**Background**

Builders of low-voltage distribution boards need a three-pole moulded case circuit breaker for 160 A feeders. It switches a feeder by hand and opens it unaided on overload or short circuit. Breakers stand side by side behind a closed front cover. A worn breaker is replaced whole.

**Goals**

- Carry 160 A at up to 690 V AC, 50/60 Hz, in board air at 50 °C, losing at most 40 W.
- Interrupt 25 kA at 415 V, to IEC 60947-2. Gas leaves at the upper and lower ends, away from the operator.
- Withstand an 8 kV impulse, with at least 8 mm of air between poles and across open contacts.
- Hold 1.05 times rated current; trip within two hours at 1.30 times.
- Trip at once at 1,600 A ± 20 %.
- Close and open at a speed that the hand does not set. Trip even if the handle is held at ON. Never rest at OFF with a contact welded.
- Need at most 80 N at the handle to switch or reset. Survive 120 N there.
- Offer a trip test with a pen's tip: at most 4 mm and 15 N.
- Take two accessories of 14 × 30 × 22 mm without opening the poles.

**Constraints**

- 200,000 a year.
- Width 76.2 mm, set by the neighbours. Height at most 145 mm, depth over the handle at most 95 mm, mass at most 1 kg.
- The front cover's back lies 71 mm from the mounting plate. Its window is 46 mm high; no opening in it may exceed 2.5 mm.
- Four M4 screws from the front, 25.4 × 114.5 mm apart.
- Six M6 terminals at 25.4 mm pitch, rows 108 mm apart, contact face 24.5 mm from the plate. They take lugs with a 6.4 mm hole, or bars to 17 mm wide and 6 mm thick.

---

### What 76.2 mm must hold

Three poles at 25.4 mm pitch fill the width. Bars 17 mm wide leave 25.4 − 17 = 8.4 mm of air between poles, so the terminals themselves set the tightest clearance between poles. Everything else has to lie in front of the poles, inside them or in the narrow gaps between them.

The load cases are:

- 160 A continuously in hot air
- a 25 kA arc
- the operating springs at the moment they snap
- 120 N on the handle against either stop

### Choosing the layout

| Question | Chosen | Alternative | Why it loses |
|---|---|---|---|
| Contacts | rotating bridge, two breaks a pole | one arm, one break | The arm needs a braid for 160 A. Its one chute would need 14 plates × 2.1 = 29 mm, beside an 11.5 mm conductor loop, in 36 mm of depth. |
| Mechanism | astride the centre pole | beside the poles | Three 19 mm cassettes and two 2 mm walls leave 15.2 mm. The two main springs alone take 2 × 9.2 = 18.4 mm. |
| Drive | sprung toggle | handle linked to the contacts | A slow hand would draw a slow arc. |
| Overload sensing | bimetal on a separate heater | current through the bimetal | The moving end would need a braid. |

### Two arcs in each cassette

Each pole is a closed cassette. A copper bridge turns in an insulating rotor between two fixed tips. At OFF the tips stand about 9 mm apart at each break.

Each fixed conductor doubles back in a half loop, so fault current repels the bridge before the mechanism moves. Rollers then drop behind lobes on the bridge's hub and hold it open until the rotor follows. Iron blocks in the loops and seven notched steel plates a chute draw the arc in. Gas leaves through a fibre screen and vents at each end.

The rotor's two halves meet beside the bridge's hub. Straight through that joint, only 7 mm would part the hub from the fixed loop, and 5 mm past a steel pin. So lips 2 mm high lap the joint, for 7 + 2 = 9 mm, and plastic pins align the halves.

In their loops the straps are 2.5 × 14 = 35 mm², so they carry 160/35 = 4.6 A/mm² there, and 6.4 A/mm² where the load side narrows to 10 mm. The bridge, at 4 × 5.6 mm, carries 7.1 A/mm². Four springs a pole press each tip with an estimated 10 to 11 N. The rotors turn 5.8° past first touch, to take up play and leave some wipe.

### A handle that cannot lie

Two springs run from the handle's yoke to the knee of a toggle. Lifting the handle carries their line across the toggle's upper pivot, and the knee snaps straight. The lower links then turn the centre rotor through 35°, and pins couple the outer rotors to it.

The handle's pivot lies between the knee's two positions. With the contacts closed, the spring line passes above the pivot and pulls the handle to ON. With them open, it passes below and pulls it to OFF. A welded pole keeps the knee up, so the released handle returns to ON.

The springs pull about 160 N each at the snap, 5.6 mm from the pivot. On the grip, 40 mm from the pivot, the hand feels 2 × 160 × 5.6/40 = 45 N, plus friction.

The upper pivot sits on a latched cradle. When the latch lets go, the cradle swings 25°. Ramps on the lower links then run onto the cradle pin's spacers and kick the knee out, even with the handle held.

### One trip bar for every reason to trip

A moulded bar crosses all poles, and the latch stands on its finger with 1.3 mm of bite. Three things turn the bar:

- **Overload.** A bimetal riveted to the heater pushes a calibration screw 9.6 mm from the bar's axis. Release takes 1.3 × 9.6/15 + 0.1 = 0.9 mm, estimated at 1.18 times rated current.
- **Short circuit.** A steel U round the heater pulls a sprung flap, estimated at 1,700 A.
- **Test button.** It moves 2.5 mm, of which 0.3 is free, and its stem's lower edge acts about 17 mm from the axis. The finger moves 2.2 × 15/17 = 1.9 mm, more than the bite.

### Terminals, window and accessories

The nuts sit in keepers behind the pads. With a 6 mm bar, an M6 × 16 screw has 16 − (2.1 + 6 + 2.5) = 5.4 mm left for a 5.2 mm nut.

The raised front is 44.9 mm high in the 46 mm window. A curved skirt on the handle closes the slot behind the grip at both ends of its travel. Two pockets under a separate cover take accessories, each with a window to the yoke and a paddle of the trip bar.

### What each piece is made of

| Pieces | Material | Process and what it asks |
|---|---|---|
| Base, main cover, handle, nut keepers, chute holders | PA6-GF30 V0 | injection moulding: draft and coring; slides for the end openings |
| Accessory cover, panels, button | PC V0 | injection moulding; tough snap legs |
| Trip bar, rotor pins | PBT-GF30 V0 | injection moulding |
| Cassette shells, rotor halves | BMC | pressed in heated moulds; grooves along the pull |
| Conductors, load terminals, bridges | copper ETP | blanked, some bent; constant thickness |
| Heaters | nickel silver | blanked and bent |
| Tips, fixed / moving | AgSnO2 / AgNi | pressed, sintered, brazed on flat seats |
| Arc plates, iron blocks, side plates, links, magnet yokes, flaps | steel DC01 | stamped and plated |
| Handle yoke, cradle, latch | steel C45 | stamped, then hardened |
| Mechanism pins | 16MnCr5 | cold headed, case-hardened, riveted over |
| Springs | spring steel | wound from wire |
| Bimetals / vent screens | bimetal strip / vulcanised fibre | blanked flat |
| Spacers / pin sleeves | stainless steel 304 / polyimide | cut from tube |

At 200,000 a year, each moulded or stamped shape earns its own tool. BMC encloses the arc chambers, because it does not melt. The chute holders are polyamide instead, which gives off gas that cools the arc. Screws, nuts, washers, rivets, rollers and the coiled and grooved pins are bought in standard sizes.

### Building from the poles outwards

1. Braze the tips and heaters, and rivet on the bimetals. Press the plates into their chutes.
2. Close each rotor over its bridge and springs. Lay everything in the right shell, add the left, and set four rivets.
3. Sleeve two frame pins through the centre cassette. Fit the linkage and press in the coupling pins. Add the side plates, then the outer cassettes.
4. Slide the trip bar under the latch, and lower the works over the keepers and nuts in the base.
5. Fit the terminal screws, then the handle with its yoke and springs. Close with the covers, button and panels.
6. Calibrate through the lower terminal bays.

### Verdict against the brief

| Target | Verdict |
|---|---|
| 160 A in 50 °C air, at most 40 W | to be tested; estimate 36 W |
| 690 V | not shown; creepage along the rotor joint and between the terminals has to be worked out, and the insulation tested |
| 25 kA at 415 V, 8 kV impulse | to be tested |
| Gas leaves at the ends | vents provided there; to be tested at 25 kA |
| 8 mm of air | between poles met: 8.4 between centred bars, 8.1 with both pushed together in their bays, if the wall between them is moulded no more than 0.1 mm too thin. Across open contacts met: about 9 at the tips, and 7 + 2 = 9 from the bridge's hub to the fixed loop along the lapped joint of the rotor halves. The 8 kV test must show whether that holds |
| 1.05 / 1.30 overload limits | to be tested with the thicker heater; estimate 1.18 with the present one |
| 1,600 A ± 20 % | to be tested; estimate 1,700 A |
| Snap action, trip with handle held, welded contact | provided by geometry, but the closing margin is missed with the present main springs; to be tested with harder ones |
| 80 N at the handle | switching about 45 N plus friction; reset estimated at 50 N; harder main springs will raise both; to be tested with them |
| Survive 120 N | to be tested; 19 MPa at the grip's root, about 80 MPa mean bearing where the OFF stop's short studs sit in the side plates |
| Test button | travel met, 2.5 of at most 4 mm; force, at most 15 N, to be worked out with the harder main springs, then tested |
| Accessory room | met: about 16.4 × 33 × 24 mm clear for 14 × 30 × 22 mm |
| Size | met: 76.2 mm wide as set, 130 high (limit 145), 85.6 over the handle (limit 95) |
| Mass | met: 860 g, below 1 kg |
| Front cover | met: body 70 mm deep behind the cover at 71; openings under 2.5 mm: up to about 46 − 44.9 = 1.1 above or below the raised front, about 1.6 over the handle's skirt |
| Mounting and terminals | met: M4 holes 25.4 × 114.5 mm apart; M6 terminals at 25.4 mm pitch, rows 130 − 2 × 11 = 108 mm apart, faces at 24.5 mm, holes 6.4 mm; bays 17.3 mm wide at a 17 mm bar, and the screws reach through 6 mm |

I see four weak spots. The first two are misses, the third stays open, and I accept only the last:

- **Closing margin.** As the tips touch, with the handle at ON, the main springs give an estimated 1,970 N mm against 1,680 of contact springs and friction. Dry pivots could use that up, and tips that stall at first touch would overheat. The main springs must pull harder; how much has to be worked out against the 80 N at the handle and, as they also load the latch, the 15 N at the test button, and tried with dry pivots.
- **Just below magnetic pickup.** At 1,920 A the heater may reach about 610 °C before the bimetal trips. The type test must show that the brazed joints and the calibration survive. So much heat in a plastic case is also a fire risk, so the heater must be thicker; it then warms the bimetal less, and both have to be worked out together.
- **Tip alloys.** AgSnO2 on AgNi resists welding less than tips with tungsten carbide or graphite. The 25 kA test decides; if the tips weld, one of each pair must change to such an alloy before release.
- **No repair.** The cassettes are riveted shut, so worn contacts mean a new breaker.

I have yet to draw the changes to springs and heater into the model that follows, and I won't release it until both are in.

design.py (build123d, millimetres) builds the pieces and their assembly, and ends with product, the parts list, where each made piece names the folder of its shop programs. Its other words: bodies: what moves as one, the first standing still; joins: how the copies of a body hold; joints: a tree, each at 0 in the pose drawn; after: joints that move first; stops: copies that meet at the end of a range; loops: pins that close a linkage; followers: pushed along until they touch; springs: their two ends; order: each copy with the way it comes from, and how far; show: about six seconds of the product at work; stands: false if it is held, hung or bolted down; mounted: what a wall, door or bench holds; limbs: a latch, tab or flap that bends as part of its piece; yearly: how many are made in a year; spec: the ratings, loads, sizes and flows of such a product; tools: tool points with their payload. Part 1 of 2:

FILE: design.py
"""Three-pole 160 A moulded case circuit breaker, drawn at OFF: rotary double-break poles, toggle, thermal-magnetic release."""
from functools import cache
from math import acos, asin, atan2, cos, degrees, radians, sin, tan

from build123d import *


# Two ways to look at it: FRONT is (across, height, depth from the mounting plate), SIDE is (depth, height, across).
FRONT = Plane.XZ.location
SIDE = Plane((0, 0, 0), x_dir=(0, -1, 0), z_dir=(-1, 0, 0)).location
ON_EDGE, LEVEL = Plane.YZ.location, Rot(-90, 0, 0)  # in SIDE, a sheet that faces the front; one that faces up
CUT, BOTH, DRAFT = Mode.SUBTRACT, (-1, 1), 0.5


def polar(r, angle):
    return Vector(r * cos(radians(angle)), r * sin(radians(angle)))


def turned(point, angle):
    return Vector(point).rotate(Axis.Z, angle)


def heading(a, b):
    return degrees(atan2(b.Y - a.Y, b.X - a.X))


def meet(a, ra, b, rb):
    """The point ra from a and rb from b, left of the line from a to b."""
    span = (b - a).length
    return a + polar(ra, heading(a, b) + degrees(acos((span**2 + ra**2 - rb**2) / (2 * span * ra))))


# ---- Case
PITCH, HEIGHT, DEPTH, WALL, FLOOR = 25.4, 130, 70, 2, 2.5
HALF, MIDDLE = 1.5 * PITCH, HEIGHT / 2
POLES, GAPS = (-PITCH, 0, PITCH), (-PITCH / 2, PITCH / 2)
BAY, BAY_HALF, BAY_SILL = 17.5, 8.9, 20  # terminal bays, for bars to 17 wide
TOP = HEIGHT - BAY
ENDS = (Location(), Location((0, HEIGHT), 180))
SEAM_END, SEAM_LOW, SEAM_HIGH, DECK = 44.3, 30.8, 54, 65
SEAM = [(SEAM_END, -30), (SEAM_END, 7.4), (SEAM_HIGH, 7.6), (SEAM_HIGH, 45.8), (SEAM_LOW, 46.2), (SEAM_LOW, 113.6),
        (SEAM_END, 113.9), (SEAM_END, HEIGHT + 30)]
SEAM_PLAY = 0.2  # at the seam's steps
RECESS, RECESS_DEEP = (90, 105), 1.5  # channel in each side, for the accessories' wires
SLOT_NECK, SLOT_HEAD, SLOT_LIP, SLOT_DEEP = 2, 4.8, 1.8, 3.4  # T-slots for phase barriers; their lips taper with the draft
END_POCKET, END_SLIT = (6.25, 5.6, (47.5, 60.7)), (9.3, 5.6, (46.2, 47.6))  # in the cover's ends: half width, how deep, from and to
NOTCH_HALF, NOTCH_DEEP, NOTCH_HIGH, LIP_HALF, LIP_T = 9, 3.2, 4.3, 6.25, 1.2  # in the base's ends, for a terminal shield
VENT_COUNT, VENT_PITCH, VENT_WIDE, VENT_SPAN = 4, 3.6, 2.6, (6.5, 9.7)
SIDE_VENT_X, SIDE_VENT_SPAN, TOOTH, TOOTH_COUNT = (7.4, 8.2), (7.5, 13.5), 1.2, 3
END_FACE, STEP_FACE, COUNTERBORE, CORNER_NOTCH, GROOVE_SPAN = 62.2, 63.4, 8.6, (33.5, 12), 13.4  # front of the terminal blocks
MOUNT_Z, MOUNT_D, MOUNT_SEAT = 7.75, 4.5, 59  # M4 mounting screws, 25.4 x 114.5 apart
TERMINAL_Z, TERMINAL_HOLE, TOOL_HOLE = 11, 6.4, 7  # M6 terminals for lugs with a 6.4 hole
PAD_FACE, PAD_WIDE, PAD_END, PAD_CORNER = 24.5, 12, 3.5, 1.4
TERMINAL_SCREW, HEAD_ROOM = 16, (11.2, 54)  # the screw lifts clear of a bar 6 thick and both washers
CASE_SCREW_SEAT, CASE_SCREW_LOW = 56, 13.4
CASE_SCREW_HIGH = 97  # under the accessory cover
LID_SCREWS, LID_SCREW_SEAT = [(s * 10.75, 107.5) for s in BOTH], 67
LID_HALF, LID_HOOK_X = 37.8, 22
NOSE, NOSE_FACE, NOSE_EDGE = 45, 76.1, 75.2  # raised front, for a cover window of 46
NOSE_LOW, NOSE_HIGH = MIDDLE - NOSE / 2, MIDDLE + NOSE / 2
WINDOW_X, WINDOW_Z, RAIL_X, RAIL_CROWN = 8, 15.8, 12, 1.6
GRIP, GRIP_R, GRIP_BAND = (14.7, 6.1), 44.7, 2.6
UPPER_PANEL, UPPER_PANEL_AT = (20.2, 7), Location((0, 93.5, DEPTH))
LOWER_PANEL, LOWER_PANEL_AT = (21.8, 7.8), Location((32.1, 30.2, DEPTH), 90)
PANEL_T, PANEL_LEG, PANEL_GRIP, PANEL_LEG_WIDE = 1.2, 7.5, 5.5, 4.6  # snap legs
BUTTON_X, BUTTON_Z, BUTTON, BUTTON_TRAVEL = 10.4, 46.2, 2.8, 2.5
STEM_X, STEM_GAP, COLLAR = 12.3, 0.3, (70.8, 72)  # the button's stem and collar
KEY_X, KEY_HALF, KEY_BARB, KEY_CATCH = (16.3, 17.3), 1.4, 0.7, DECK - WALL - 0.3  # its barbed leg keys it in the main cover
POCKET_X, POCKET_LOW, POCKET_WINDOW, PADDLE_END = (18, 34.8), 52, (66, 78), 55.5  # accessory pockets

# ---- Pole cassette
ROTOR = Vector(21, 76)
SHELL, SHELL_FRONT, CHAMBER, GROOVE, PARTITION = 9.5, 38.3, 5.5, 7.2, (35.5, 38)
SHELL_EDGE = [(FLOOR, BAY), (SEAM_HIGH, BAY), (SEAM_HIGH, 32.1), (48.7, 32.5), (48.7, PARTITION[1]), (SHELL_FRONT, PARTITION[1]),
              (SHELL_FRONT, 57.4), (37.7, 60), (37.4, 63.8), (35.5, 68.2), (35.5, 71.2), (SHELL_FRONT, 78), (SHELL_FRONT, 103),
              (SEAM_END, 106), (SEAM_END, TOP), (FLOOR, TOP)]
LAP_T, LAP_DEEP, LAP_PLAY = 1.2, 4.5, 0.1
LAPS = [((34, SEAM_HIGH), (PARTITION[1] - LAP_T, 81)), ((0, 5), (73, TOP - 2))]  # in front of one arc chamber, behind the other
DRUM_R, DRUM_HALF, DRUM_FLOOR, DRUM_POCKET, JOURNAL_D, JOURNAL_END = 12.5, 8.1, 5.9, (11.2, 12.9), 6, 10
OPEN, BRIDGE_SWING = 29, 36.8  # 9 a break at the tips' inner edges; the rotors turn 5.8 degrees further: 3.5 for play, the rest for wipe
ROD_CIRCLE, ROD_ANGLE, ROD_D, ROD_LONG = 9.4, 60, 3, 18
DOWEL, DOWEL_AT = (2, 8), polar(9.4, 31)
ROTOR_LIP = (11.4, 2)  # inside radius and height: 9 from the bridge's hub to the fixed loop, along the joint of the rotor halves
PIN_CIRCLE, SPRING_ANGLE, SPRING_SPAN, CONTACT_SPRING_X = 8.5, 57, 117, 3.95
ROLLER_ANGLE, ROLLER_LIFT = SPRING_ANGLE - SPRING_SPAN / 2, 0.8
BRIDGE_PIN, ROTOR_PIN = polar(PIN_CIRCLE, ROLLER_ANGLE + SPRING_SPAN), polar(PIN_CIRCLE, ROLLER_ANGLE)
ANCHOR_PIN, ROLLER = (2, 10), (2, 14)
BRIDGE_T, BRIDGE_WIDE, BRIDGE_R, BRIDGE_HUB, BRIDGE_STOP, TIP_T, TIP_LONG, TIP_R = 4, 5.6, 23, 7.3, -14.2, 1.25, 5, 20.5
STRAP_T, STRAP_R, STRAP_WIDE, TAIL_WIDE, TAIL_Z = 2.5, 2, 14, 10, 46.5
STRAP_PLAY, SEAT_PLAY = 0.3, 0.08  # the straps lie free in their grooves; short seats locate them by their thickness
LOOP_IN, LOOP_OUT, LOOP_BACK, LOOP_END = 2 * TIP_T + STRAP_T / 2, 12.75, 14.25, 27
LOOP = [Vector(LOOP_IN, LOOP_END), Vector(LOOP_IN, LOOP_BACK), Vector(LOOP_OUT, LOOP_BACK)]
PAD_MID, RISER_Z = PAD_FACE - STRAP_T / 2, 109.75
HEATER_T, HEATER_R, HEATER_Z, HEATER_SEAT, HEATER_WIDE = 2, 1.6, 32, (14.2, 17.8), (28.8, 36)  # as wide as the straps between these heights
HEATER_BEND = HEATER_R + HEATER_T / 2  # both copper laps run up to its bends
HEATER_LAP = (20.5, HEATER_Z - HEATER_BEND)
FOOT, HEATER_TOP = ROTOR.X - LOOP_OUT + (STRAP_T + HEATER_T) / 2, PAD_MID - (STRAP_T + HEATER_T) / 2
LINE_PATH = [*[ROTOR + p for p in LOOP], (ROTOR.X + LOOP_OUT, RISER_Z), (PAD_MID, RISER_Z), (PAD_MID, HEIGHT - PAD_END)]
LOAD_PATH = [*[ROTOR - p for p in LOOP], (ROTOR.X - LOOP_OUT, HEATER_Z + HEATER_BEND)]
HEATER_PATH = [(FOOT, 44), (FOOT, HEATER_Z), (HEATER_TOP, HEATER_Z), (HEATER_TOP, HEATER_LAP[0])]
IRON, IRON_AT = (9, STRAP_WIDE, 4), (LOOP_IN + STRAP_T / 2 + 2, 22)
PLATE_T, PLATE_PITCH, PLATE_COUNT, PLATE_SPAN, PLATE_LEG = 0.8, 2.1, 7, (20, 25, 30), (4.4, 6.6)
PLATES = [-0.6 - i * PLATE_PITCH for i in range(PLATE_COUNT)]
HOLDER_HALF, HOLDER_GAP, HOLDER_SPAN, HOLDER_TOE = 7.7, 3.3, (-14.6, 0.8), 18.8
SCREEN, SCREEN_AT = (15.2, STRAP_WIDE, 1), (-7, 32.1)
RIVETS, RIVET_D, RIVET_GRIP = [(13, 24), (33.8, 40.4), (6.4, 81), (40, 108.7)], 2.5, 16
NUT_HIGH, NUT_FACE, KEEPER_HALF, KEEPER_BACK = 5.2, PAD_FACE - STRAP_T, 8.3, 12.5

# ---- Toggle mechanism, with greased pivots and latch faces
# The pivot lies below the knee until the tips have parted: with a contact welded shut, the springs throw the handle back to ON.
PIVOT, OFF, SWING = Vector(40.5, 58.5), -8, 36
SKIRT_R, SKIRT_T, SKIRT_HALF, SKIRT_ARC = 31.5, 1.2, 8.6, (-48, 56)
HANDLE_SCREW, HANDLE_SCREW_Y = (2.5, 12), 0.4
CRADLE, APEX, LATCH = Vector(40, 70.3), Vector(58.7, 63), Vector(42.8, 42.5)
UPPER_LINK, LOWER_LINK, UPPER_EYE, LOWER_EYE = 17.3, 26.3, 8, 5.6
KICK_SPAN, KICK_LONG, KICK_ANGLE = (3, 15), 8.5, 20  # ramp on the lower links, from the knee
CRADLE_T, UPPER_T, LOWER_T, YOKE_T, CHEEK_T = 2, 1, 1.2, 1.5, 1.2
UPPER_X, LOWER_X, YOKE_X, CHEEK_X, MAIN_SPRING_X = 1.1, 10.1, 12.1, 13.8, 7.3  # inner faces; for the main springs, their middles
BORE, HUB, PIN_D, TENON, PIN_HEAD, SPACER_D, SPACER_WALL = 4, 4.2, 3.9, 3, (0.7, 0.5), 5, 0.5
APEX_BORE, APEX_TENON = 3, 2.2
STOP_D, STOP_TENON, SLEEVE = 6, 4, (4.5, 0.25, 2 * CHEEK_X - 0.2)
SPACER_LONG = CHEEK_X - UPPER_X - 0.1
HOOK_R, HOOK_ANGLE, HOOK_LAP, TRIP, UNLATCH = 23.4, -64, 1.5, 25, 11
CRADLE_RESET = 1.7  # past its latched place, so that the latch drops over the hook
YOKE_TOP, YOKE_WIDE, YOKE_OFFSET, YOKE_R, HOOK_HOLE, SPRING_OFFSET = 28, 12.2, 1.4, 2.25, 2.8, 0.9
HANDLE_SCREW_AT = Location((0, HANDLE_SCREW_Y, YOKE_TOP - YOKE_T), (180, 0, 0))
YOKE_LOW, YOKE_HIGH = YOKE_OFFSET - YOKE_WIDE / 2, YOKE_OFFSET + YOKE_WIDE / 2
FLANGE_HALF, FLANGE_FACE, FLANGE_END = 6, YOKE_HIGH + YOKE_R, 15.7  # the yoke's flange resets the cradle by its nose
NOSE_Y = turned(APEX - PIVOT, -OFF).Y
STOP = CRADLE + turned((8, HUB + STOP_D / 2), TRIP)  # stops the tripped cradle, and the yoke's wings at ON
WING = turned(STOP - PIVOT, -OFF - SWING) - (0, STOP_D / 2)
YOKE_LEG = [((-3, YOKE_LOW), 0.6), ((-3, -BORE / 2), 0.6), ((BORE / 2, -BORE / 2), 1.97), ((BORE / 2, BORE / 2), 1.97),
            ((-3, BORE / 2), 0.6), ((-3, 4.5), 0.6), ((9, 7), 2), (WING - (2.5, 0), 1.5), (WING + (2.5, 0), 1.5),
            ((20.5, YOKE_HIGH), 2)]  # forked: the main springs keep it on its studs
YOKE_PATH = [(s * (YOKE_X + YOKE_T / 2), z) for s in BOTH for z in (YOKE_TOP - YOKE_T / 2, YOKE_LEG[0][0][0])[::s]]
HOOK_NOTCHES, HOOK_HOLES = [[(s * MAIN_SPRING_X, SPRING_OFFSET + t * 2.55) for s in BOTH] for t in BOTH]


def handle_at(cradle):
    """The handle's angle when its flange lies on the nose of the cradle."""
    apex = CRADLE + turned(APEX - CRADLE, cradle)
    return heading(PIVOT, apex) - degrees(asin(NOSE_Y / (apex - PIVOT).length)) - OFF


RESET = -handle_at(-CRADLE_RESET)
ROD = ROTOR - polar(ROD_CIRCLE, ROD_ANGLE + OPEN)
KNEE = meet(APEX, UPPER_LINK, ROD, LOWER_LINK)
KNEE_ON = meet(APEX, UPPER_LINK, CRADLE, (UPPER_EYE + SPACER_D) / 2)  # nearly straight, on the cradle pin's spacers
FOLD = (heading(APEX, KNEE) - heading(APEX, KNEE_ON)) % 360
CLOSE = (heading(ROTOR, ROD) - heading(ROTOR, meet(KNEE_ON, LOWER_LINK, ROTOR, ROD_CIRCLE))) % 360
APEX_TRIPPED = CRADLE + turned(APEX - CRADLE, TRIP)
FOLD_TRIPPED = (heading(APEX, KNEE) + TRIP - heading(APEX_TRIPPED, meet(APEX_TRIPPED, UPPER_LINK, ROD, LOWER_LINK))) % 360
SPRING_EYE = PIVOT + turned((YOKE_TOP - 1.75, SPRING_OFFSET), OFF)
STUDS = [PIVOT, PIVOT + turned((11, YOKE_LOW - PIN_D / 2), OFF - RESET)]  # the yoke's pivot and its stop past OFF
CASSETTE_PINS = [ROTOR + Vector(13.2, 9.8) * s for s in BOTH]
FRAME_PINS = [*CASSETTE_PINS, CRADLE, LATCH]

# ---- Trip unit
BAR, BAR_D, BAR_SPRING, ARM_T = Vector(52, 28), 5, 7, 3
FINGER, FINGER_ANGLE, FINGER_HALF, FINGER_T, BITE = 15, 65, 1.8, 2.4, 1.3
BEARING_R, TAB_HALF, TAB_FACE = BAR_D / 2 + 0.15, 2.3, -0.4
BIMETAL, BIMETAL_ROOT, BIMETAL_SEAT = (31, TAIL_WIDE, 1.2), Vector(FOOT + HEATER_T / 2 + HEATER_R, HEATER_Z + HEATER_T / 2), 5.3
BIMETAL_BEND = 3.2  # degrees, at an overload
BIMETAL_HOLES, BIMETAL_RIVET = [Vector(3.1, s * 2) for s in BOTH], (2, HEATER_T + BIMETAL[2])
SETTING_R, SETTING_SCREW, SETTING_PILOT = 9.6, (2.2, 9.5), 1.7
SETTING_GAP = 0.1  # at 20 C: the latch lets go at about 140 C, which the bimetal reaches at 1.18 times the rated current
MAGNET_T, MAGNET_R, MAGNET_WIDE, MAGNET_Z, MAGNET_HALF, MAGNET_SPAN = 2.5, 1.25, 8, 24.4, 7.75, (16.9, 26.2)
MAGNET_PATH = [(s * (MAGNET_HALF - MAGNET_T / 2), z) for s in BOTH for z in (MAGNET_SPAN[0] + MAGNET_T / 2, MAGNET_SPAN[1])[::s]]
FLAP, FLAP_T, FLAP_R, FLAP_SWING, FLAP_ARM, FLAP_EAR, FLAP_SEAT = Vector(31.6, 30.2), 2, 1, 23, 10, 3, 4.2
FLAP_PEG = (2.8, 0.8)
FLAP_PATH = [(8.6, 0), (-4.7, 0), Vector(-4.7, 0) + polar(11, FLAP_SWING - 90)]  # it runs free for half its swing, then strikes the bar

# ---- Springs (wire, outside, fitted length over all)
MAIN_SPRING, MAIN_HOOK_R, MAIN_HOOKS = (1.7, 9.2, round((SPRING_EYE - KNEE).length + 7.1, 1)), 2.95, (7.3, 5.3)
MAIN_HOOK_ARC = (196, 154)  # start and sweep: the hooks' mouths pass the knee pin and the yoke's sheet
CONTACT_SPRING = (0.75, 3.8, round((BRIDGE_PIN - ROTOR_PIN).length + 3.5, 1))
RETURN_SPRING, FLAP_SPRING = (0.4, 4, 7.5), (0.5, 4, 9)
LATCH_WIRE, LATCH_COIL, LATCH_COIL_PITCH, LATCH_HOOK, LATCH_EYE = 0.6, 3.1, 0.7, (3.8, 2.5, 1), Vector(7, 1.9)
LATCH_LEGS = (Vector(3, PARTITION[1] + LATCH_WIRE / 2 - LATCH.Y), LATCH_EYE + polar(0.95, 105))
COIL_IN, COIL_OUT = [heading(Vector(), p) - s * degrees(acos(LATCH_COIL / p.length)) for p, s in zip(LATCH_LEGS, BOTH)]
COIL_SWEEP = 720 + (COIL_OUT - COIL_IN) % 360


# ---- Features that many pieces share
def outline(points, r=0):
    """A polygon with rounded corners. A corner is a point, or (point, its own radius)."""
    corners = [(p, r) if isinstance(p, Vector) or isinstance(p[0], (int, float)) else p for p in points]
    with BuildSketch() as s:
        Polygon(*[Vector(p) for p, _ in corners], align=None)
        for p, radius in corners:
            if radius:
                fillet(s.vertices().sort_by_distance(Vector(p))[0], radius)
    return s.face() if s.face().normal_at().Z > 0 else -s.face()


def band(path, t, r, play=0):
    """The edge of a strip, t thick, bent along a path with inside radius r; with play, the groove for it."""
    path, t, r = [Vector(p) for p in path], t + 2 * play, r - play
    ways = [(b - a).normalized() for a, b in zip(path, path[1:])]
    path = [path[0] - ways[0] * play, *path[1:-1], path[-1] + ways[-1] * play]
    corners = []
    for s in BOTH:
        for p, a, b in list(zip(path, ways[:1] + ways, ways + ways[-1:]))[::-s]:
            radius = 0 if a == b else r if a.cross(b).Z * s > 0 else r + t
            corners.append((p + turned(a + b, 90) * (s * t / 2 / (1 + a.dot(b))), radius))
    return outline(corners)


def drafted(face, z, mode=Mode.ADD, draft=DRAFT):
    """Extrudes a face from z[0] to z[1], narrowing by the draft."""
    solid = Solid.extrude(face, (0, 0, abs(z[1] - z[0])))
    solid = solid.draft(solid.faces().sort_by(Axis.Z)[1:-1], Plane.XY, draft)
    add(Pos(Z=z[0]) * (solid if z[1] > z[0] else solid.mirror(Plane.XY)), mode=mode)


def block(x, y, z, mode=Mode.ADD, r=0):
    (x0, x1), (y0, y1) = sorted(x), sorted(y)
    drafted(outline([(x0, y0), (x1, y0), (x1, y1), (x0, y1)], r), z, mode)


def peg(at, d, z, mode=Mode.ADD, draft=DRAFT):
    high = z[1] - z[0]
    add(Solid.make_cone(d / 2, d / 2 - abs(high) * tan(radians(draft)), abs(high),
                        Plane(Vector(at) + (0, 0, z[0]), z_dir=(0, 0, high))), mode=mode)


def box(x, y, z, mode=Mode.ADD):
    low, high = zip(sorted(x), sorted(y), sorted(z))
    add(Pos(low) * Solid.make_box(*(Vector(high) - Vector(low))), mode=mode)


def rod(at, d, z, mode=Mode.ADD):
    add(Pos(Vector(at) + (0, 0, min(z))) * Solid.make_cylinder(d / 2, abs(z[1] - z[0])), mode=mode)


def across(face, half, mode=Mode.ADD):
    """Extrudes a (depth, height) profile to both sides of a piece that is seen from the front."""
    add(Solid.extrude(Plane.ZY.offset(half) * face, (2 * half, 0, 0)), mode=mode)


def pm(half, centre=0):
    return centre - half, centre + half


# ---- Case
def behind_seam(play=0):
    with BuildSketch() as s, Locations((0, -play), (0, play)):
        add(outline([(-30, -30), *SEAM, (-30, HEIGHT + 30)]))
    return s.face()


def case_plan():
    with BuildSketch() as s:
        Rectangle(2 * HALF, HEIGHT, align=(Align.CENTER, Align.MIN))
        with Locations(*[(side * HALF, sum(RECESS) / 2) for side in BOTH]):
            Rectangle(2 * RECESS_DEEP, RECESS[1] - RECESS[0], mode=CUT)
        with Locations(*ENDS), GridLocations(PITCH, 0, 4, 1):
            Rectangle(SLOT_NECK, 2 * SLOT_DEEP, mode=CUT)
            with Locations((0, (SLOT_LIP + SLOT_DEEP) / 2)):
                Rectangle(SLOT_HEAD, SLOT_DEEP - SLOT_LIP, mode=CUT)
    return s.face()


def room_plan(low):
    with BuildSketch() as s:
        with Locations((0, MIDDLE)):
            Rectangle(2 * (HALF - WALL), HEIGHT - 2 * low)
        with Locations(*[(side * HALF, sum(RECESS) / 2) for side in BOTH]):
            Rectangle(2 * RECESS_DEEP + 2.2, RECESS[1] - RECESS[0] + 3, mode=CUT)
    return s.face()


def base_hollow():
    with BuildPart() as p:
        drafted(room_plan(BAY - 0.6), (SEAM_HIGH, FLOOR))
        with Locations(*ENDS), GridLocations(PITCH, 0, 3, 1):
            block(pm(BAY_HALF), (WALL, BAY + 1), (SEAM_HIGH, FLOOR))
            block(pm(BAY_HALF), (-2, BAY), (SEAM_HIGH, BAY_SILL))
            block(pm(BAY_HALF), (1, NOTCH_DEEP + 1.6), (0, NOTCH_HIGH + 1.5), CUT)
        for x in GAPS:  # walls between the poles, screw bosses and the seat of the trip bar's spring
            block(pm(1.4, x), (BAY - 2, PARTITION[1]), (0, 40), CUT)
            block(pm(1.4, x), (91, TOP + 2), (0, SEAM_LOW), CUT)
            block(pm(1.4, x), (37, 55), (0, SEAM_LOW), CUT)
            peg((x, CASE_SCREW_HIGH), 6.2, (FLOOR, SEAM_LOW), CUT)
            peg((x, BAR.Y + BAR_SPRING), 5, (0, BAR.X - ARM_T / 2 - RETURN_SPRING[2]), CUT)
            peg((x, CASE_SCREW_HIGH), 2.5, (SEAM_LOW, SEAM_LOW - 12))
        peg((GAPS[1], BAR.Y + BAR_SPRING), 2.8, (40, 45), CUT)
        with Locations((0, 50), (0, 108.5)), GridLocations(PITCH, 0, 4, 1):  # ribs that back the arc chambers' walls
            block(pm(PITCH / 2 - SHELL - 0.1), pm(0.8), (0, SEAM_LOW - 1), CUT)
    return p.part


def mounting_holes():
    """In the walls between the bays: mounting holes (halves at the sides), screw holes and coring."""
    with BuildPart() as p:
        with Locations(*ENDS):
            with GridLocations(PITCH, 0, 4, 1):
                peg((0, MOUNT_Z), MOUNT_D + 1, (SEAM_HIGH, 0))
            with GridLocations(2 * HALF, 0, 2, 1):
                peg((0, MOUNT_Z), 6, (SEAM_HIGH, 13.2))
        for x in GAPS:
            peg((x, CASE_SCREW_LOW), 2.5, (SEAM_HIGH, SEAM_HIGH - 12))
            block(pm(2.2, x), (115, 118.6), (SEAM_END, 29), r=0.8)
    return p.part


def make_base():
    with BuildPart() as p:
        drafted(case_plan(), (SEAM_HIGH, 0))
        across(behind_seam(), HALF + 1, Mode.INTERSECT)
        add(base_hollow(), mode=CUT)
        add(mounting_holes(), mode=CUT)
        for x in GAPS:  # coring from the back
            peg((x, 13.6), 4.8, (0, 40), CUT)
            peg((x, HEIGHT - 13.6), 4.8, (0, 27), CUT)
            peg((x, CASE_SCREW_HIGH), 3.6, (0, 17), CUT)
        with Locations(*ENDS), GridLocations(PITCH, 0, 3, 1):
            box(pm(NOTCH_HALF), (0, NOTCH_DEEP), (LIP_T, NOTCH_HIGH), CUT)
            box(pm(VENT_PITCH * (VENT_COUNT - 1) / 2), (0, WALL + 1), (VENT_SPAN[0], VENT_SPAN[0] + 1.1), CUT)  # gas vents
            with GridLocations(VENT_PITCH, 0, VENT_COUNT, 1):
                box(pm(VENT_WIDE / 2), (0, WALL + 1), VENT_SPAN, CUT)
            for s in BOTH:
                box((s * LIP_HALF, s * NOTCH_HALF), (0, NOTCH_DEEP), (0, LIP_T), CUT)
                box([s * x for x in SIDE_VENT_X], (0, WALL - 0.5), SIDE_VENT_SPAN, CUT)  # toothed slits
                with Locations(*[(0, 0, SIDE_VENT_SPAN[0] + 2 * TOOTH * i) for i in range(TOOTH_COUNT)]):
                    box((s * SIDE_VENT_X[0], s * NOTCH_HALF), (0, WALL - 0.5), (0, TOOTH), CUT)
    return p.part


def cover_hollow():
    with BuildPart() as p:
        drafted(room_plan(BAY + WALL), (SEAM_LOW, DECK - WALL))
        block(pm(HALF - WALL - 0.3), (BAY + WALL + 0.3, NOSE_LOW - WALL), (DECK - WALL, DEPTH - WALL))
        for x in POLES:
            block(pm(SHELL + 0.3, x), (TOP - 4, TOP + 2), (SEAM_LOW, SEAM_END))
        for s in BOTH:  # backs of the accessory pockets, which hold the cassettes down
            block((s * 16.2, s * HALF), (POCKET_LOW - WALL, RECESS[0] + 1), (DECK, SHELL_FRONT + 0.1), CUT)
            block(pm(1.8, s * PITCH), (POCKET_LOW - 3, PADDLE_END + 0.7), (SHELL_FRONT, BAR.X + 2))  # way for the trip bar's paddle
        for x in GAPS:  # coring between the poles, and the wells of the upper case screws
            block(pm(2.6, x), (113.9, 118.6), (SEAM_END, 57.4), r=0.8)
            block(pm(2.4, x), (114.1, 116.8), (57.4, 61.5), r=0.6)
            block(pm(1.7, x), (TOP - 4, TOP - 0.3), (SEAM_LOW, DECK - WALL))
            peg((x, CASE_SCREW_HIGH), 9, (DECK, SHELL_FRONT + 0.1), CUT)
            peg((x, CASE_SCREW_HIGH), 6, (SHELL_FRONT + 1, SEAM_LOW), CUT)
        for at in LID_SCREWS:
            peg(at, 7.6, (DECK, 51.5), CUT)
        peg((STEM_X, BUTTON_Z), 5.8, (DECK, 58), CUT)
        block(pm(21), pm(0.9, BAR.Y), (DEPTH, BAR.X + BEARING_R), CUT)  # closes the trip bar's bearings
        with Locations(LOWER_PANEL_AT):
            panel_boss(*LOWER_PANEL)
        with Locations(*ENDS), GridLocations(PITCH, 0, 3, 1):  # coring round the tool holes
            block(pm(8.4), (7, BAY), (SEAM_LOW, 57.4))
            block(pm(6.8), (7.3, BAY - 0.3), (57.4, 60.8))
            peg((0, TERMINAL_Z), TOOL_HOLE + 2.8, (62, HEAD_ROOM[1]), CUT)
            block(pm(HEAD_ROOM[0] / 2), pm(HEAD_ROOM[0] / 2, TERMINAL_Z), (SEAM_END, HEAD_ROOM[1]))
        block(pm(SKIRT_HALF + 0.3), (NOSE_LOW - 3, NOSE_LOW + 1), (DECK - WALL, DEPTH - WALL))  # way for the handle's skirt
    return p.part


def panel_boss(long, wide):
    block(pm(long / 2 + 2.4), pm(wide / 2 + 1.4), (0, -PANEL_T - 1.6), CUT)
    block(pm(PANEL_GRIP + 1.6), pm(PANEL_LEG_WIDE / 2 + 1.8), (0, -PANEL_LEG + 0.05), CUT)


def panel_seat(long, wide):
    box(pm(long / 2 + 0.25), pm(wide / 2 + 0.25), (-PANEL_T, 0), CUT)
    block(pm(PANEL_GRIP + 0.15), pm(PANEL_LEG_WIDE / 2 + 0.25), (0, -PANEL_LEG - 2), CUT)


def corner_notches():
    with BuildPart() as p:
        for s in BOTH:
            block((s * CORNER_NOTCH[0], s * (HALF + 1)), (SLOT_DEEP - 0.2, CORNER_NOTCH[1]), (DECK, MOUNT_SEAT))
        fillet(p.edges().group_by(Axis.Z)[0].filter_by_position(Axis.Y, SLOT_DEEP, BAY), 0.6)
    return p.part


def make_main_cover():
    with BuildPart() as p:
        drafted(case_plan(), (SEAM_LOW, DEPTH))
        across(outline([(0, 0), (END_FACE, 0), (STEP_FACE, BAY), (DEPTH, BAY + 0.1), (DEPTH, NOSE_LOW - 0.1), (DECK, NOSE_LOW),
                        (DECK, TOP), (STEP_FACE, TOP), (END_FACE, HEIGHT), (0, HEIGHT)]), HALF + 1, Mode.INTERSECT)
        across(behind_seam(SEAM_PLAY), HALF + 1, CUT)
        add(cover_hollow(), mode=CUT)
        with Locations(*ENDS):
            block(pm(0.7), (2.2, 5.6), (62, 63.5), r=0.6)  # key for a terminal shield
            with GridLocations(PITCH, 0, 3, 1):
                peg((0, TERMINAL_Z), TOOL_HOLE, (DECK, HEAD_ROOM[1]), CUT)
                box(pm(END_SLIT[0]), (0, END_SLIT[1]), END_SLIT[2], CUT)
                with Locations(Plane.XZ.location):  # pocket in the end face
                    block(pm(END_POCKET[0]), END_POCKET[2], (0, -END_POCKET[1]), CUT)
                with GridLocations(GROOVE_SPAN, 0, 2, 1):  # shallow grooves beside the tool hole
                    across(outline([(END_FACE - 0.3, 3.6), (DECK, 3.6), (DECK, BAY - 0.3), (STEP_FACE - 0.5, BAY - 0.3)]), 0.7, CUT)
            with GridLocations(PITCH, 0, 4, 1):
                peg((0, MOUNT_Z), MOUNT_D + 0.4, (DECK, SEAM_END - 1), CUT)
            add(corner_notches(), mode=CUT)
        for x in GAPS:  # seats of the mounting and case screws
            peg((x, HEIGHT - MOUNT_Z), COUNTERBORE, (DECK, MOUNT_SEAT), CUT)
            block(pm(SLOT_HEAD / 2 + 0.35, x), (HEIGHT - MOUNT_Z, HEIGHT - SLOT_LIP - 0.2), (DECK, MOUNT_SEAT), CUT)
            drafted(outline([((x - 4.5, SLOT_DEEP - 0.4), 3.5), ((x + 4.5, SLOT_DEEP - 0.4), 3.5), (x + 4.5, BAY - 0.1), (x - 4.5, BAY - 0.1)]),
                    (DECK, MOUNT_SEAT), CUT)
            for z, seat in ((CASE_SCREW_LOW, CASE_SCREW_SEAT), (CASE_SCREW_HIGH, SHELL_FRONT + WALL)):
                peg((x, z), 5.8 + (DECK - seat) * 2 * tan(radians(DRAFT)), (DECK, seat), CUT)
                peg((x, z), 3.3, (seat, SEAM_LOW - 1), CUT)
        for s in BOTH:  # pockets for switches and releases, with windows to the yoke, and slots for the accessory cover's hooks
            block([s * x for x in POCKET_X], (POCKET_LOW, RECESS[0] - 1), (DECK, SHELL_FRONT + WALL), CUT, r=1)
            block((s * 13, s * 19), POCKET_WINDOW, (DECK, 57), CUT)
            box(pm(3.3, s * LID_HOOK_X), (NOSE_LOW, NOSE_LOW + 2.4), (DECK - WALL, DECK), CUT)
        box(pm(SKIRT_HALF + 0.3), (NOSE_LOW, 98), (DECK - WALL, DECK), CUT)  # opening for the handle and its yoke
        box(pm(14), (49.1, NOSE_HIGH), (DECK - WALL, DECK), CUT)
        for at in LID_SCREWS:
            peg(at, 3.05, (DECK, 53), CUT)
        peg((STEM_X, BUTTON_Z), 3.1, (DECK, 58), CUT)
        rod((STEM_X, BUTTON_Z), 4.2, (DECK, COLLAR[0] - RETURN_SPRING[2]), CUT)
        box((KEY_X[0] - KEY_BARB - 0.2, KEY_X[1] + 0.1), pm(KEY_HALF + 0.15, BUTTON_Z), (DECK - WALL, DECK), CUT)
        with Locations(LOWER_PANEL_AT):
            panel_seat(*LOWER_PANEL)
            box(pm(3.25), (-7, 0), (-PANEL_T, 0), CUT)
            box((-11.8, 0), pm(3.1), (-PANEL_T, 0), CUT)
    return p.part


def lid_hollow():
    with BuildPart() as p:
        block(pm(LID_HALF - WALL), (NOSE_LOW + 1.4, TOP - WALL), (DECK, DEPTH - WALL), r=0.5)
        block(pm(LID_HALF - WALL), (NOSE_LOW + 1.4, NOSE_HIGH - WALL), (DECK, NOSE_EDGE - 1.5), r=0.5)
        block(pm(WINDOW_X + 1.8), pm(WINDOW_Z + 1.3, MIDDLE), (NOSE_FACE, DECK), CUT)
        with Locations((0, PIVOT.Y, PIVOT.X)):
            Cylinder(SKIRT_R + 0.3, 2 * WINDOW_X + 4, rotation=(0, 90, 0))
        box(pm(HALF), (0, HEIGHT), (0, DECK), CUT)
        block(pm(LID_HALF - 1.05), (RECESS[0] + 2, RECESS[1] - 2), (DECK, DEPTH - WALL))  # knock-outs for wires
        box(pm(2.9, BUTTON_X), pm(2.9, BUTTON_Z), (COLLAR[1], NOSE_FACE), CUT)
        for at in LID_SCREWS:
            peg(at, 10, (DEPTH, DECK), CUT)
        with Locations(UPPER_PANEL_AT):
            panel_boss(*UPPER_PANEL)
    return p.part


def make_accessory_cover():
    low, high = pm(WINDOW_Z + 0.4, MIDDLE)
    with BuildPart() as p:
        block(pm(LID_HALF), (NOSE_LOW + 0.1, TOP), (DECK, NOSE_FACE), r=0.5)
        across(outline([(DECK, NOSE_LOW), (NOSE_EDGE, NOSE_LOW), (NOSE_FACE, low), (NOSE_FACE, high), (NOSE_EDGE, NOSE_HIGH - 0.1),
                        (DEPTH, NOSE_HIGH), (DEPTH, TOP + 1), (DECK, TOP + 1)]), HALF, Mode.INTERSECT)
        with BuildSketch(Plane.ZY):  # crowned rails beside the handle
            with BuildLine():
                ThreePointArc((NOSE_FACE, low), (NOSE_FACE + RAIL_CROWN, MIDDLE), (NOSE_FACE, high))
                Line((NOSE_FACE, low), (NOSE_FACE, high))
            make_face()
        extrude(amount=RAIL_X, both=True)
        with Locations(UPPER_PANEL_AT):
            block(pm(PANEL_GRIP + 1.6), pm(PANEL_LEG_WIDE / 2 + 1.8), (0, -PANEL_LEG + 0.05))
        add(lid_hollow(), mode=CUT)
        block(pm(WINDOW_X), pm(WINDOW_Z, MIDDLE), (NOSE_FACE + 2, DECK), CUT)
        block(pm(BUTTON / 2 + 0.2, BUTTON_X), pm(BUTTON / 2 + 0.2, BUTTON_Z), (NOSE_FACE, COLLAR[1]), CUT)
        box((-35, -19.2), (83.3, NOSE_HIGH + 1), (NOSE_EDGE - 0.2, NOSE_FACE), CUT)  # label recess
        for at in LID_SCREWS:
            rod(at, 7.2, (DEPTH, LID_SCREW_SEAT), CUT)
            rod(at, 3.8, (DEPTH, DECK), CUT)
        with Locations(UPPER_PANEL_AT):
            panel_seat(*UPPER_PANEL)
            box((0, 11.5), (-3.75, 2.1), (-PANEL_T, 0), CUT)
        with Locations(*[(s * LID_HOOK_X, NOSE_LOW + 0.1, DECK) for s in BOTH]):  # hooks
            across(outline([(0, 0), (0, 1.3), (-4, 1.3), (-4, 0.4), (-2.5, -0.45), (-2.05, -0.45), (-2.05, 0)]), 1.5)
    return p.part


def make_panel(long, wide, tab=0):
    """Moulded on edge: z runs across its width, and the face looks along y."""
    with BuildPart() as p:
        for s in BOTH:
            block(pm(long / 2), (-PANEL_T, 0), (0, s * wide / 2))
            for side in BOTH:
                leg = [(0, -0.5), (-1.1, -0.5), (-1.1, -PANEL_LEG - 1.9), (-0.2, -PANEL_LEG - 1.9), (0.55, -PANEL_LEG - 0.7),
                       (0.55, -PANEL_LEG - 0.45), (0, -PANEL_LEG + 0.1)]  # the barb's back slopes, so that the panel can be prised out
                drafted(outline([(side * (PANEL_GRIP + x), y) for x, y in leg]), (0, s * PANEL_LEG_WIDE / 2))
        if tab:
            block(pm(3), (-PANEL_T, 0), (0, wide / 2 + tab))
    return p.part


def make_upper_panel():
    return make_panel(*UPPER_PANEL)


def make_lower_panel():
    return make_panel(*LOWER_PANEL, tab=1.7)


def make_handle():
    low, high = YOKE_LOW - 0.1, YOKE_HIGH + 0.1
    with BuildPart() as p:
        with BuildSketch(Plane.ZY):
            Circle(SKIRT_R)
            Circle(SKIRT_R - SKIRT_T, mode=CUT)
            Polygon((0, 0), *[polar(60, angle) for angle in SKIRT_ARC], align=None, mode=Mode.INTERSECT)
        extrude(amount=SKIRT_HALF, both=True)
        with BuildPart():  # grip with a crowned tip
            with BuildSketch(Plane.XY.offset(SKIRT_R - 1)):
                RectangleRounded(*GRIP, 1)
            extrude(amount=17, taper=1.5)
            Cylinder(GRIP_R, 8, rotation=(90, 0, 0), mode=Mode.INTERSECT)
        with BuildPart():  # raised band round the tip
            block(pm(GRIP[0] / 2 - 0.15), pm(GRIP_BAND / 2), (GRIP_R - 8, GRIP_R + 1), r=0.3)
            Cylinder(GRIP_R + 0.4, 8, rotation=(90, 0, 0), mode=Mode.INTERSECT)
        seat = (SKIRT_R - SKIRT_T + 0.1, YOKE_TOP)  # saddle, screwed to the yoke
        block(pm(2.6), (low + 1, high - 0.6), seat)
        for s in BOTH:
            block((s * 1.5, s * 8.5), (low - 1.6, low + 1.2), (seat[0] - 0.1, YOKE_TOP))
            block((s * 1.5, s * 8.5), (high - 1.2, high + 1.6), (seat[0] - 0.6, YOKE_TOP))
            for x, y in ((1.6, (low - 1.5, low)), (FLANGE_HALF + 0.2, (high, high + 1.5))):
                box((s * x, s * 8.4), y, (YOKE_TOP, YOKE_TOP - YOKE_T))
            block((s * 2.9, s * 5.4), pm(1.2), (YOKE_TOP, GRIP_R - 2.6), CUT, r=0.5)
        peg((0, HANDLE_SCREW_Y), 2.1, (YOKE_TOP, YOKE_TOP + HANDLE_SCREW[1]), CUT)
    return p.part


def make_trip_button():
    inner, outer = [x - BUTTON_X for x in KEY_X]
    with BuildPart() as p:
        block(pm(BUTTON / 2), pm(BUTTON / 2), (COLLAR[1], NOSE_FACE - 0.4))
        box((-1.5, outer), (-2, 1.5), COLLAR)
        peg((STEM_X - BUTTON_X, 0), 2.8, (COLLAR[0], BAR.X + ARM_T / 2 + STEM_GAP))
        block((-1.5, -0.3), pm(1.4), (COLLAR[0], DECK + BUTTON_TRAVEL))  # stops on the main cover
        block((inner - 0.15, outer), pm(KEY_HALF), (COLLAR[0], KEY_CATCH - 1.8))
        barb = outline([(-0.5, 0), (KEY_BARB, 0), (KEY_BARB, -0.3), (-0.2, -1.8)])
        extrude(Plane.XZ * Pos(outer, KEY_CATCH) * barb, KEY_HALF - 0.2, both=True)
    return p.part


def make_nut_keeper():
    """Holds the nut behind the pad; the gas passes between its legs"""
    with BuildPart() as p:
        block(pm(KEEPER_HALF), pm(6.3), (KEEPER_BACK, NUT_FACE), r=0.5)
        for s in BOTH:
            block((s * 6.6, s * KEEPER_HALF), pm(5.7), (KEEPER_BACK, FLOOR))
        with BuildSketch(mode=Mode.PRIVATE) as nut:
            RegularPolygon(5.15, 6, major_radius=False)
        drafted(nut.face(), (NUT_FACE, NUT_FACE - NUT_HIGH - 0.1), CUT)
        peg((0, 0), 9.4, (KEEPER_BACK, 8.8))
        peg((0, 0), 6.8, (NUT_FACE, 10), CUT)
    return p.part


# ---- Pole cassette
def shell_hollow():
    """Arc chambers and trip unit carrier in one moulding"""
    with BuildPart() as p:
        peg(ROTOR, 2 * DRUM_R + 0.6, (0, DRUM_HALF + 0.2), draft=1)
        rod(ROTOR, JOURNAL_D + 0.2, (0, JOURNAL_END))
        for path in (LINE_PATH, LOAD_PATH):
            drafted(band(path, STRAP_T, STRAP_R, STRAP_PLAY), (0, GROOVE))
        drafted(band(HEATER_PATH, HEATER_T, HEATER_R, STRAP_PLAY), (0, CHAMBER))
        drafted(band([(FOOT, HEATER_WIDE[1]), *HEATER_PATH[1:3], (HEATER_TOP, MAGNET_Z)], HEATER_T, HEATER_R, STRAP_PLAY), (0, GROOVE))
        box(HEATER_SEAT, pm(HEATER_T, HEATER_Z), (CHAMBER, GROOVE), CUT)
        box(HEATER_SEAT, pm(HEATER_T / 2 + SEAT_PLAY, HEATER_Z), (0, GROOVE))
        block((HEATER_SEAT[0] - STRAP_PLAY, HEATER_TOP), (HEATER_LAP[1] - 2, PARTITION[0] + 0.2), (0, 4.2))  # room for the bimetal's rivets
        block(pm(STRAP_T / 2 + SEAT_PLAY + 0.05, PAD_MID), (BAY - 1, HEATER_LAP[1]), (0, TAIL_WIDE / 2 + 0.2))
        with Locations(ROTOR), PolarLocations(0, 2):
            back = HOLDER_SPAN[0] - 0.2
            drafted(outline([(1, 10), (1, 16.6), (4, 16.6), (6, LOOP_BACK), (10.5, LOOP_BACK), (LOOP_OUT, 17), (LOOP_OUT, 31), (9, 34.5),
                             (-9.8, 34.5), (-11.6, 33), (back, 33), (back, 21), (BRIDGE_STOP, 20), (BRIDGE_STOP, 16.5), (-13.6, 11.3), (-9.6, 4.4)]), (0, CHAMBER))
            add(rod_slot(ROD_D + 0.7, SHELL))
            block((back, HOLDER_SPAN[1] + 0.2), (HOLDER_TOE - 0.2, PLATE_SPAN[2] + 0.2), (0, HOLDER_HALF + 0.2))
            box(pm(SCREEN[0] / 2 + 0.15, SCREEN_AT[0]), pm(SCREEN[2] / 2 + 0.2, SCREEN_AT[1]), (0, GROOVE))
            box(pm(IRON[2] / 2 + SEAT_PLAY, IRON_AT[0]), pm(IRON[0] / 2 + 0.2, IRON_AT[1]), (0, GROOVE))
            box((2, 2 * TIP_T - SEAT_PLAY), pm(2.5, TIP_R), (CHAMBER, GROOVE), CUT)
        # gas way from the lower chute: round the conductor and behind the heater
        block((8, 30.6), (38.5, 43), (0, CHAMBER))
        drafted(outline([(3.9, BAY - 1), (8, BAY - 1), (8, 38.5), (17, 38.5), (17, TAIL_Z - 0.3), (3.9, TAIL_Z - 0.3)]), (0, HOLDER_HALF))
        block((6.5, 12), (TOP - 4, TOP + 1), (0, CHAMBER))
        # room of the trip unit
        drafted(outline([(PAD_MID, BAY + WALL), (31, BAY + WALL), (31, 22.4), (39.4, 22.4), (39.4, BAY + WALL), (SEAM_HIGH + 1, BAY + WALL),
                         (SEAM_HIGH + 1, PARTITION[0]), (FOOT, PARTITION[0]), (12.5, HEATER_Z), (19, HEATER_Z), (HEATER_TOP, 30),
                         (HEATER_TOP, 22)]), (0, CHAMBER))
        back, poles = MAGNET_SPAN
        block((back - 0.1, poles + 0.1), pm(MAGNET_WIDE / 2 + 0.15, MAGNET_Z), (0, MAGNET_HALF + 0.2))
        rest = FLAP + FLAP_PATH[1] + polar(FLAP_T / 2, FLAP_SWING)  # the open flap lies on this wall
        low, high = [rest + polar(r, FLAP_SWING - 90) for r in (12.4, 1)]
        extrude(outline([(poles, low.Y), low, high, (poles, high.Y)]), MAGNET_HALF + 0.2)
        rod(FLAP, 3.8, (0, MAGNET_HALF + 0.2))
        box(pm(2.2, FLAP.X + FLAP_SEAT), (FLAP.Y - FLAP_T / 2 - FLAP_SPRING[2], FLAP.Y), (0, 2.2))
        block((BAR.X - BEARING_R, DECK), pm(BEARING_R, BAR.Y), (CHAMBER, SHELL), r=BEARING_R - 0.05)
        box(pm(2.4, BAR.X - SETTING_R), (BAY - 1, BAY + WALL + 1), (0, 2))  # way for the driver from the terminal bay of the closed case
        for at in CASSETTE_PINS:
            peg(at, SLEEVE[0] + 0.3, (0, SHELL))
        for at in RIVETS:
            peg(at, RIVET_D + 0.25, (0, RIVET_GRIP / 2))
    return p.part


def shell_laps(play=0):
    """The left shell's lips, which lap the seam; with play, the right shell's rebates for them."""
    with BuildSketch() as s:
        for (x0, x1), (y0, y1) in LAPS:
            add(outline([(x0, y0 - play), (x1, y0 - play), (x1, y1 + play), (x0, y1 + play)]))
        for by, mode in ((10 * play, Mode.INTERSECT), (-LAP_T - play, CUT)):
            add(Face(outline(SHELL_EDGE).wire().offset_2d(by, Kind.INTERSECTION)) if by else outline(SHELL_EDGE), mode=mode)
    with BuildPart() as p:
        for face in s.faces():
            drafted(face, (0, -LAP_DEEP - 2 * play))
    return p.part


@cache
def half_shell():
    with BuildPart() as p:
        drafted(outline(SHELL_EDGE), (0, SHELL))
        rod(ROTOR, JOURNAL_D + 5, (SHELL, JOURNAL_END))
        add(shell_hollow(), mode=CUT)
        for at in RIVETS:
            rod(at, 2 * RIVET_D, (RIVET_GRIP / 2, SHELL), CUT)
    return p.part


def make_left_shell():
    with BuildPart() as p:
        add(half_shell())
        add(shell_laps())
    return p.part


def make_right_shell():
    with BuildPart() as p:
        add(half_shell().mirror(Plane.XY))
        add(shell_laps(LAP_PLAY), mode=CUT)
    return p.part


def rod_slot(wide, high, short=0):
    with BuildPart() as p:
        with BuildSketch():
            with BuildLine(mode=Mode.PRIVATE):
                arc = CenterArc((0, 0), ROD_CIRCLE, ROD_ANGLE + OPEN - CLOSE, CLOSE - short)
            SlotArc(arc, wide)
        extrude(amount=high)
    return p.part


def rotor_hollow():
    with BuildPart() as p:
        with BuildSketch():  # the bridge's hub floats between two lands, so that both tips press alike; its arms rest on their ends
            Rectangle(DRUM_POCKET[1], 30, rotation=SPRING_ANGLE)
            Circle(BRIDGE_HUB + 0.2)
            with PolarLocations(0, 2):
                Rectangle(15, 15, align=(Align.MAX, Align.MIN))
            with PolarLocations(BRIDGE_HUB, 2, 90):
                Circle(1.2)
        extrude(amount=BRIDGE_T / 2 + 0.2)
        with BuildSketch(mode=Mode.PRIVATE) as pocket:  # for the springs
            Circle(DRUM_POCKET[0])
            Rectangle(DRUM_POCKET[1], 30, rotation=SPRING_ANGLE, mode=Mode.INTERSECT)
        drafted(pocket.face(), (0, DRUM_FLOOR))
        with BuildSketch(), PolarLocations(PIN_CIRCLE + ROLLER_LIFT / 2, 2, ROLLER_ANGLE):  # slots that guide the rollers
            SlotOverall(ROLLER[0] + ROLLER_LIFT, ROLLER[0] + 0.2)
        extrude(amount=ROLLER[1] / 2 + 0.1)
        with PolarLocations(0, 2):
            peg(DOWEL_AT, DOWEL[0] + 0.03, (0, DOWEL[1] / 2 + 0.3))
    return p.part


def rotor_lips(play=0):
    """The left half's lips, which lap the joint between the hub and the loops; with play, the right half's rebates for them."""
    with BuildPart() as p:
        with BuildSketch():
            Circle(DRUM_R + play)
            Circle(ROTOR_LIP[0] - play, mode=CUT)
            with PolarLocations(0, 2), Locations((0, 10 * play - 1)):  # the lips end 1 short of the rebates, clear of the springs
                Rectangle(15, 17, align=(Align.MAX, Align.MIN), mode=CUT)
        extrude(amount=-ROTOR_LIP[1] - play)
    return p.part


@cache
def rotor_half():
    """A closed cup: it shuts the live springs in, and its blind holes insulate the coupling pins."""
    with BuildPart() as p:
        peg((0, 0), 2 * DRUM_R, (0, DRUM_HALF), draft=1)
        rod((0, 0), JOURNAL_D, (DRUM_HALF, JOURNAL_END))
        chamfer(p.edges().sort_by(Axis.Z)[-1], 0.3)
        add(rotor_hollow(), mode=CUT)
        with PolarLocations(ROD_CIRCLE, 2, ROD_ANGLE):
            peg((0, 0), ROD_D + 0.03, (DRUM_HALF, (PITCH - ROD_LONG) / 2 - 0.2), CUT)
    return p.part


def make_left_rotor_half():
    with BuildPart() as p:
        add(rotor_half())
        add(rotor_lips())
    return p.part


def make_right_rotor_half():
    with BuildPart() as p:
        add(rotor_half().mirror(Plane.XY))
        add(rotor_lips(LAP_PLAY), mode=CUT)
    return p.part


def make_rotor_pin():
    """Of plastic, because it stands between the bridge's hub and the fixed loop."""
    return make_pin(*DOWEL)


def make_contact_bridge():
    """Thrown open by a fault, it lifts the rollers with the lobes on its hub; they drop behind these and hold it until the rotor opens."""
    arm = [((0, 5), 0), ((0, BRIDGE_R), 0), ((-3, BRIDGE_R), 2), ((-BRIDGE_WIDE, 16), 4)]
    lobe = [((-BRIDGE_WIDE, 4.9), 0.9), ((-7.2, 3.8), 0.8), ((-7.2, 0), 0)]
    with BuildPart() as p:
        with BuildSketch() as s:
            add(outline([(Vector(at) * side, r) for side in BOTH for at, r in arm + lobe]))
            Circle(BRIDGE_HUB)
            fillet([s.vertices().sort_by_distance((0, y))[0] for y in pm(BRIDGE_HUB)], 1)
            with Locations(BRIDGE_PIN, -BRIDGE_PIN):
                Circle(ANCHOR_PIN[0] / 2, mode=CUT)
        extrude(amount=BRIDGE_T / 2, both=True)
    return p.part


def slab(long, wide, t, r):
    with BuildPart() as p:
        with BuildSketch():
            RectangleRounded(long, wide, r)
        extrude(amount=t / 2, both=True)
    return p.part


def make_moving_tip():
    return slab(TIP_LONG, BRIDGE_T, TIP_T, 0.5)


def make_fixed_tip():
    return slab(TIP_LONG + 1, 7, TIP_T, 0.5)


def make_iron_block():
    return slab(*IRON, 1)


def narrow(x, y, wide):
    for s in BOTH:
        box(x, y, (s * wide / 2, s * STRAP_WIDE), CUT)

def make_line_conductor():
    with BuildPart() as p:
        extrude(band(LINE_PATH, STRAP_T, STRAP_R), STRAP_WIDE / 2, both=True)
        narrow((0, DEPTH), (TOP + 1, HEIGHT), PAD_WIDE)
        chamfer(p.edges().filter_by(Axis.X).group_by(Axis.Y)[-1], PAD_CORNER)
        with Locations(Location((PAD_MID, HEIGHT - TERMINAL_Z, 0), (0, 90, 0))):
            Hole(TERMINAL_HOLE / 2, STRAP_T)
    return p.part


def make_load_conductor():
    with BuildPart() as p:
        extrude(band(LOAD_PATH, STRAP_T, STRAP_R), STRAP_WIDE / 2, both=True)
        narrow((0, DEPTH), (0, TAIL_Z), TAIL_WIDE)
    return p.part


def make_heater(drilled=True):
    """Its two rivet holes locate the bimetal."""
    with BuildPart() as p:
        extrude(band(HEATER_PATH, HEATER_T, HEATER_R), STRAP_WIDE / 2, both=True)
        narrow((0, DEPTH), (0, HEATER_WIDE[0]), TAIL_WIDE)
        narrow((0, DEPTH), (HEATER_WIDE[1], HEIGHT), TAIL_WIDE)
        if drilled:
            with Locations(Pos(BIMETAL_ROOT) * LEVEL), Locations(*BIMETAL_HOLES):
                Hole(BIMETAL_RIVET[0] / 2 + 0.05, HEATER_T + 1)
    return p.part


def make_load_terminal():
    edge = [(PAD_WIDE / 2, PAD_END), (PAD_WIDE / 2, BAY - 0.5), (TAIL_WIDE / 2, BAY - 0.1), (TAIL_WIDE / 2, HEATER_LAP[1])]
    with BuildPart() as p:
        with BuildSketch() as s:
            add(outline([(side * x, y) for side in BOTH for x, y in edge[::side]]))
            chamfer(s.vertices().group_by(Axis.Y)[0], PAD_CORNER)
            with Locations((0, TERMINAL_Z)):
                Circle(TERMINAL_HOLE / 2, mode=CUT)
        extrude(amount=STRAP_T)
    return p.part


def make_arc_plate():
    (toe, shoulder, end), (inner, outer) = PLATE_SPAN, PLATE_LEG
    leg = [(shoulder, HOLDER_GAP), (shoulder, inner), (toe, inner), (toe, outer), (end, outer)]
    with BuildPart() as p:
        extrude(outline([(shoulder + 2, 0), *leg, *[(a, -x) for a, x in leg[::-1]]], 0.5), PLATE_T / 2, both=True)
    return p.part
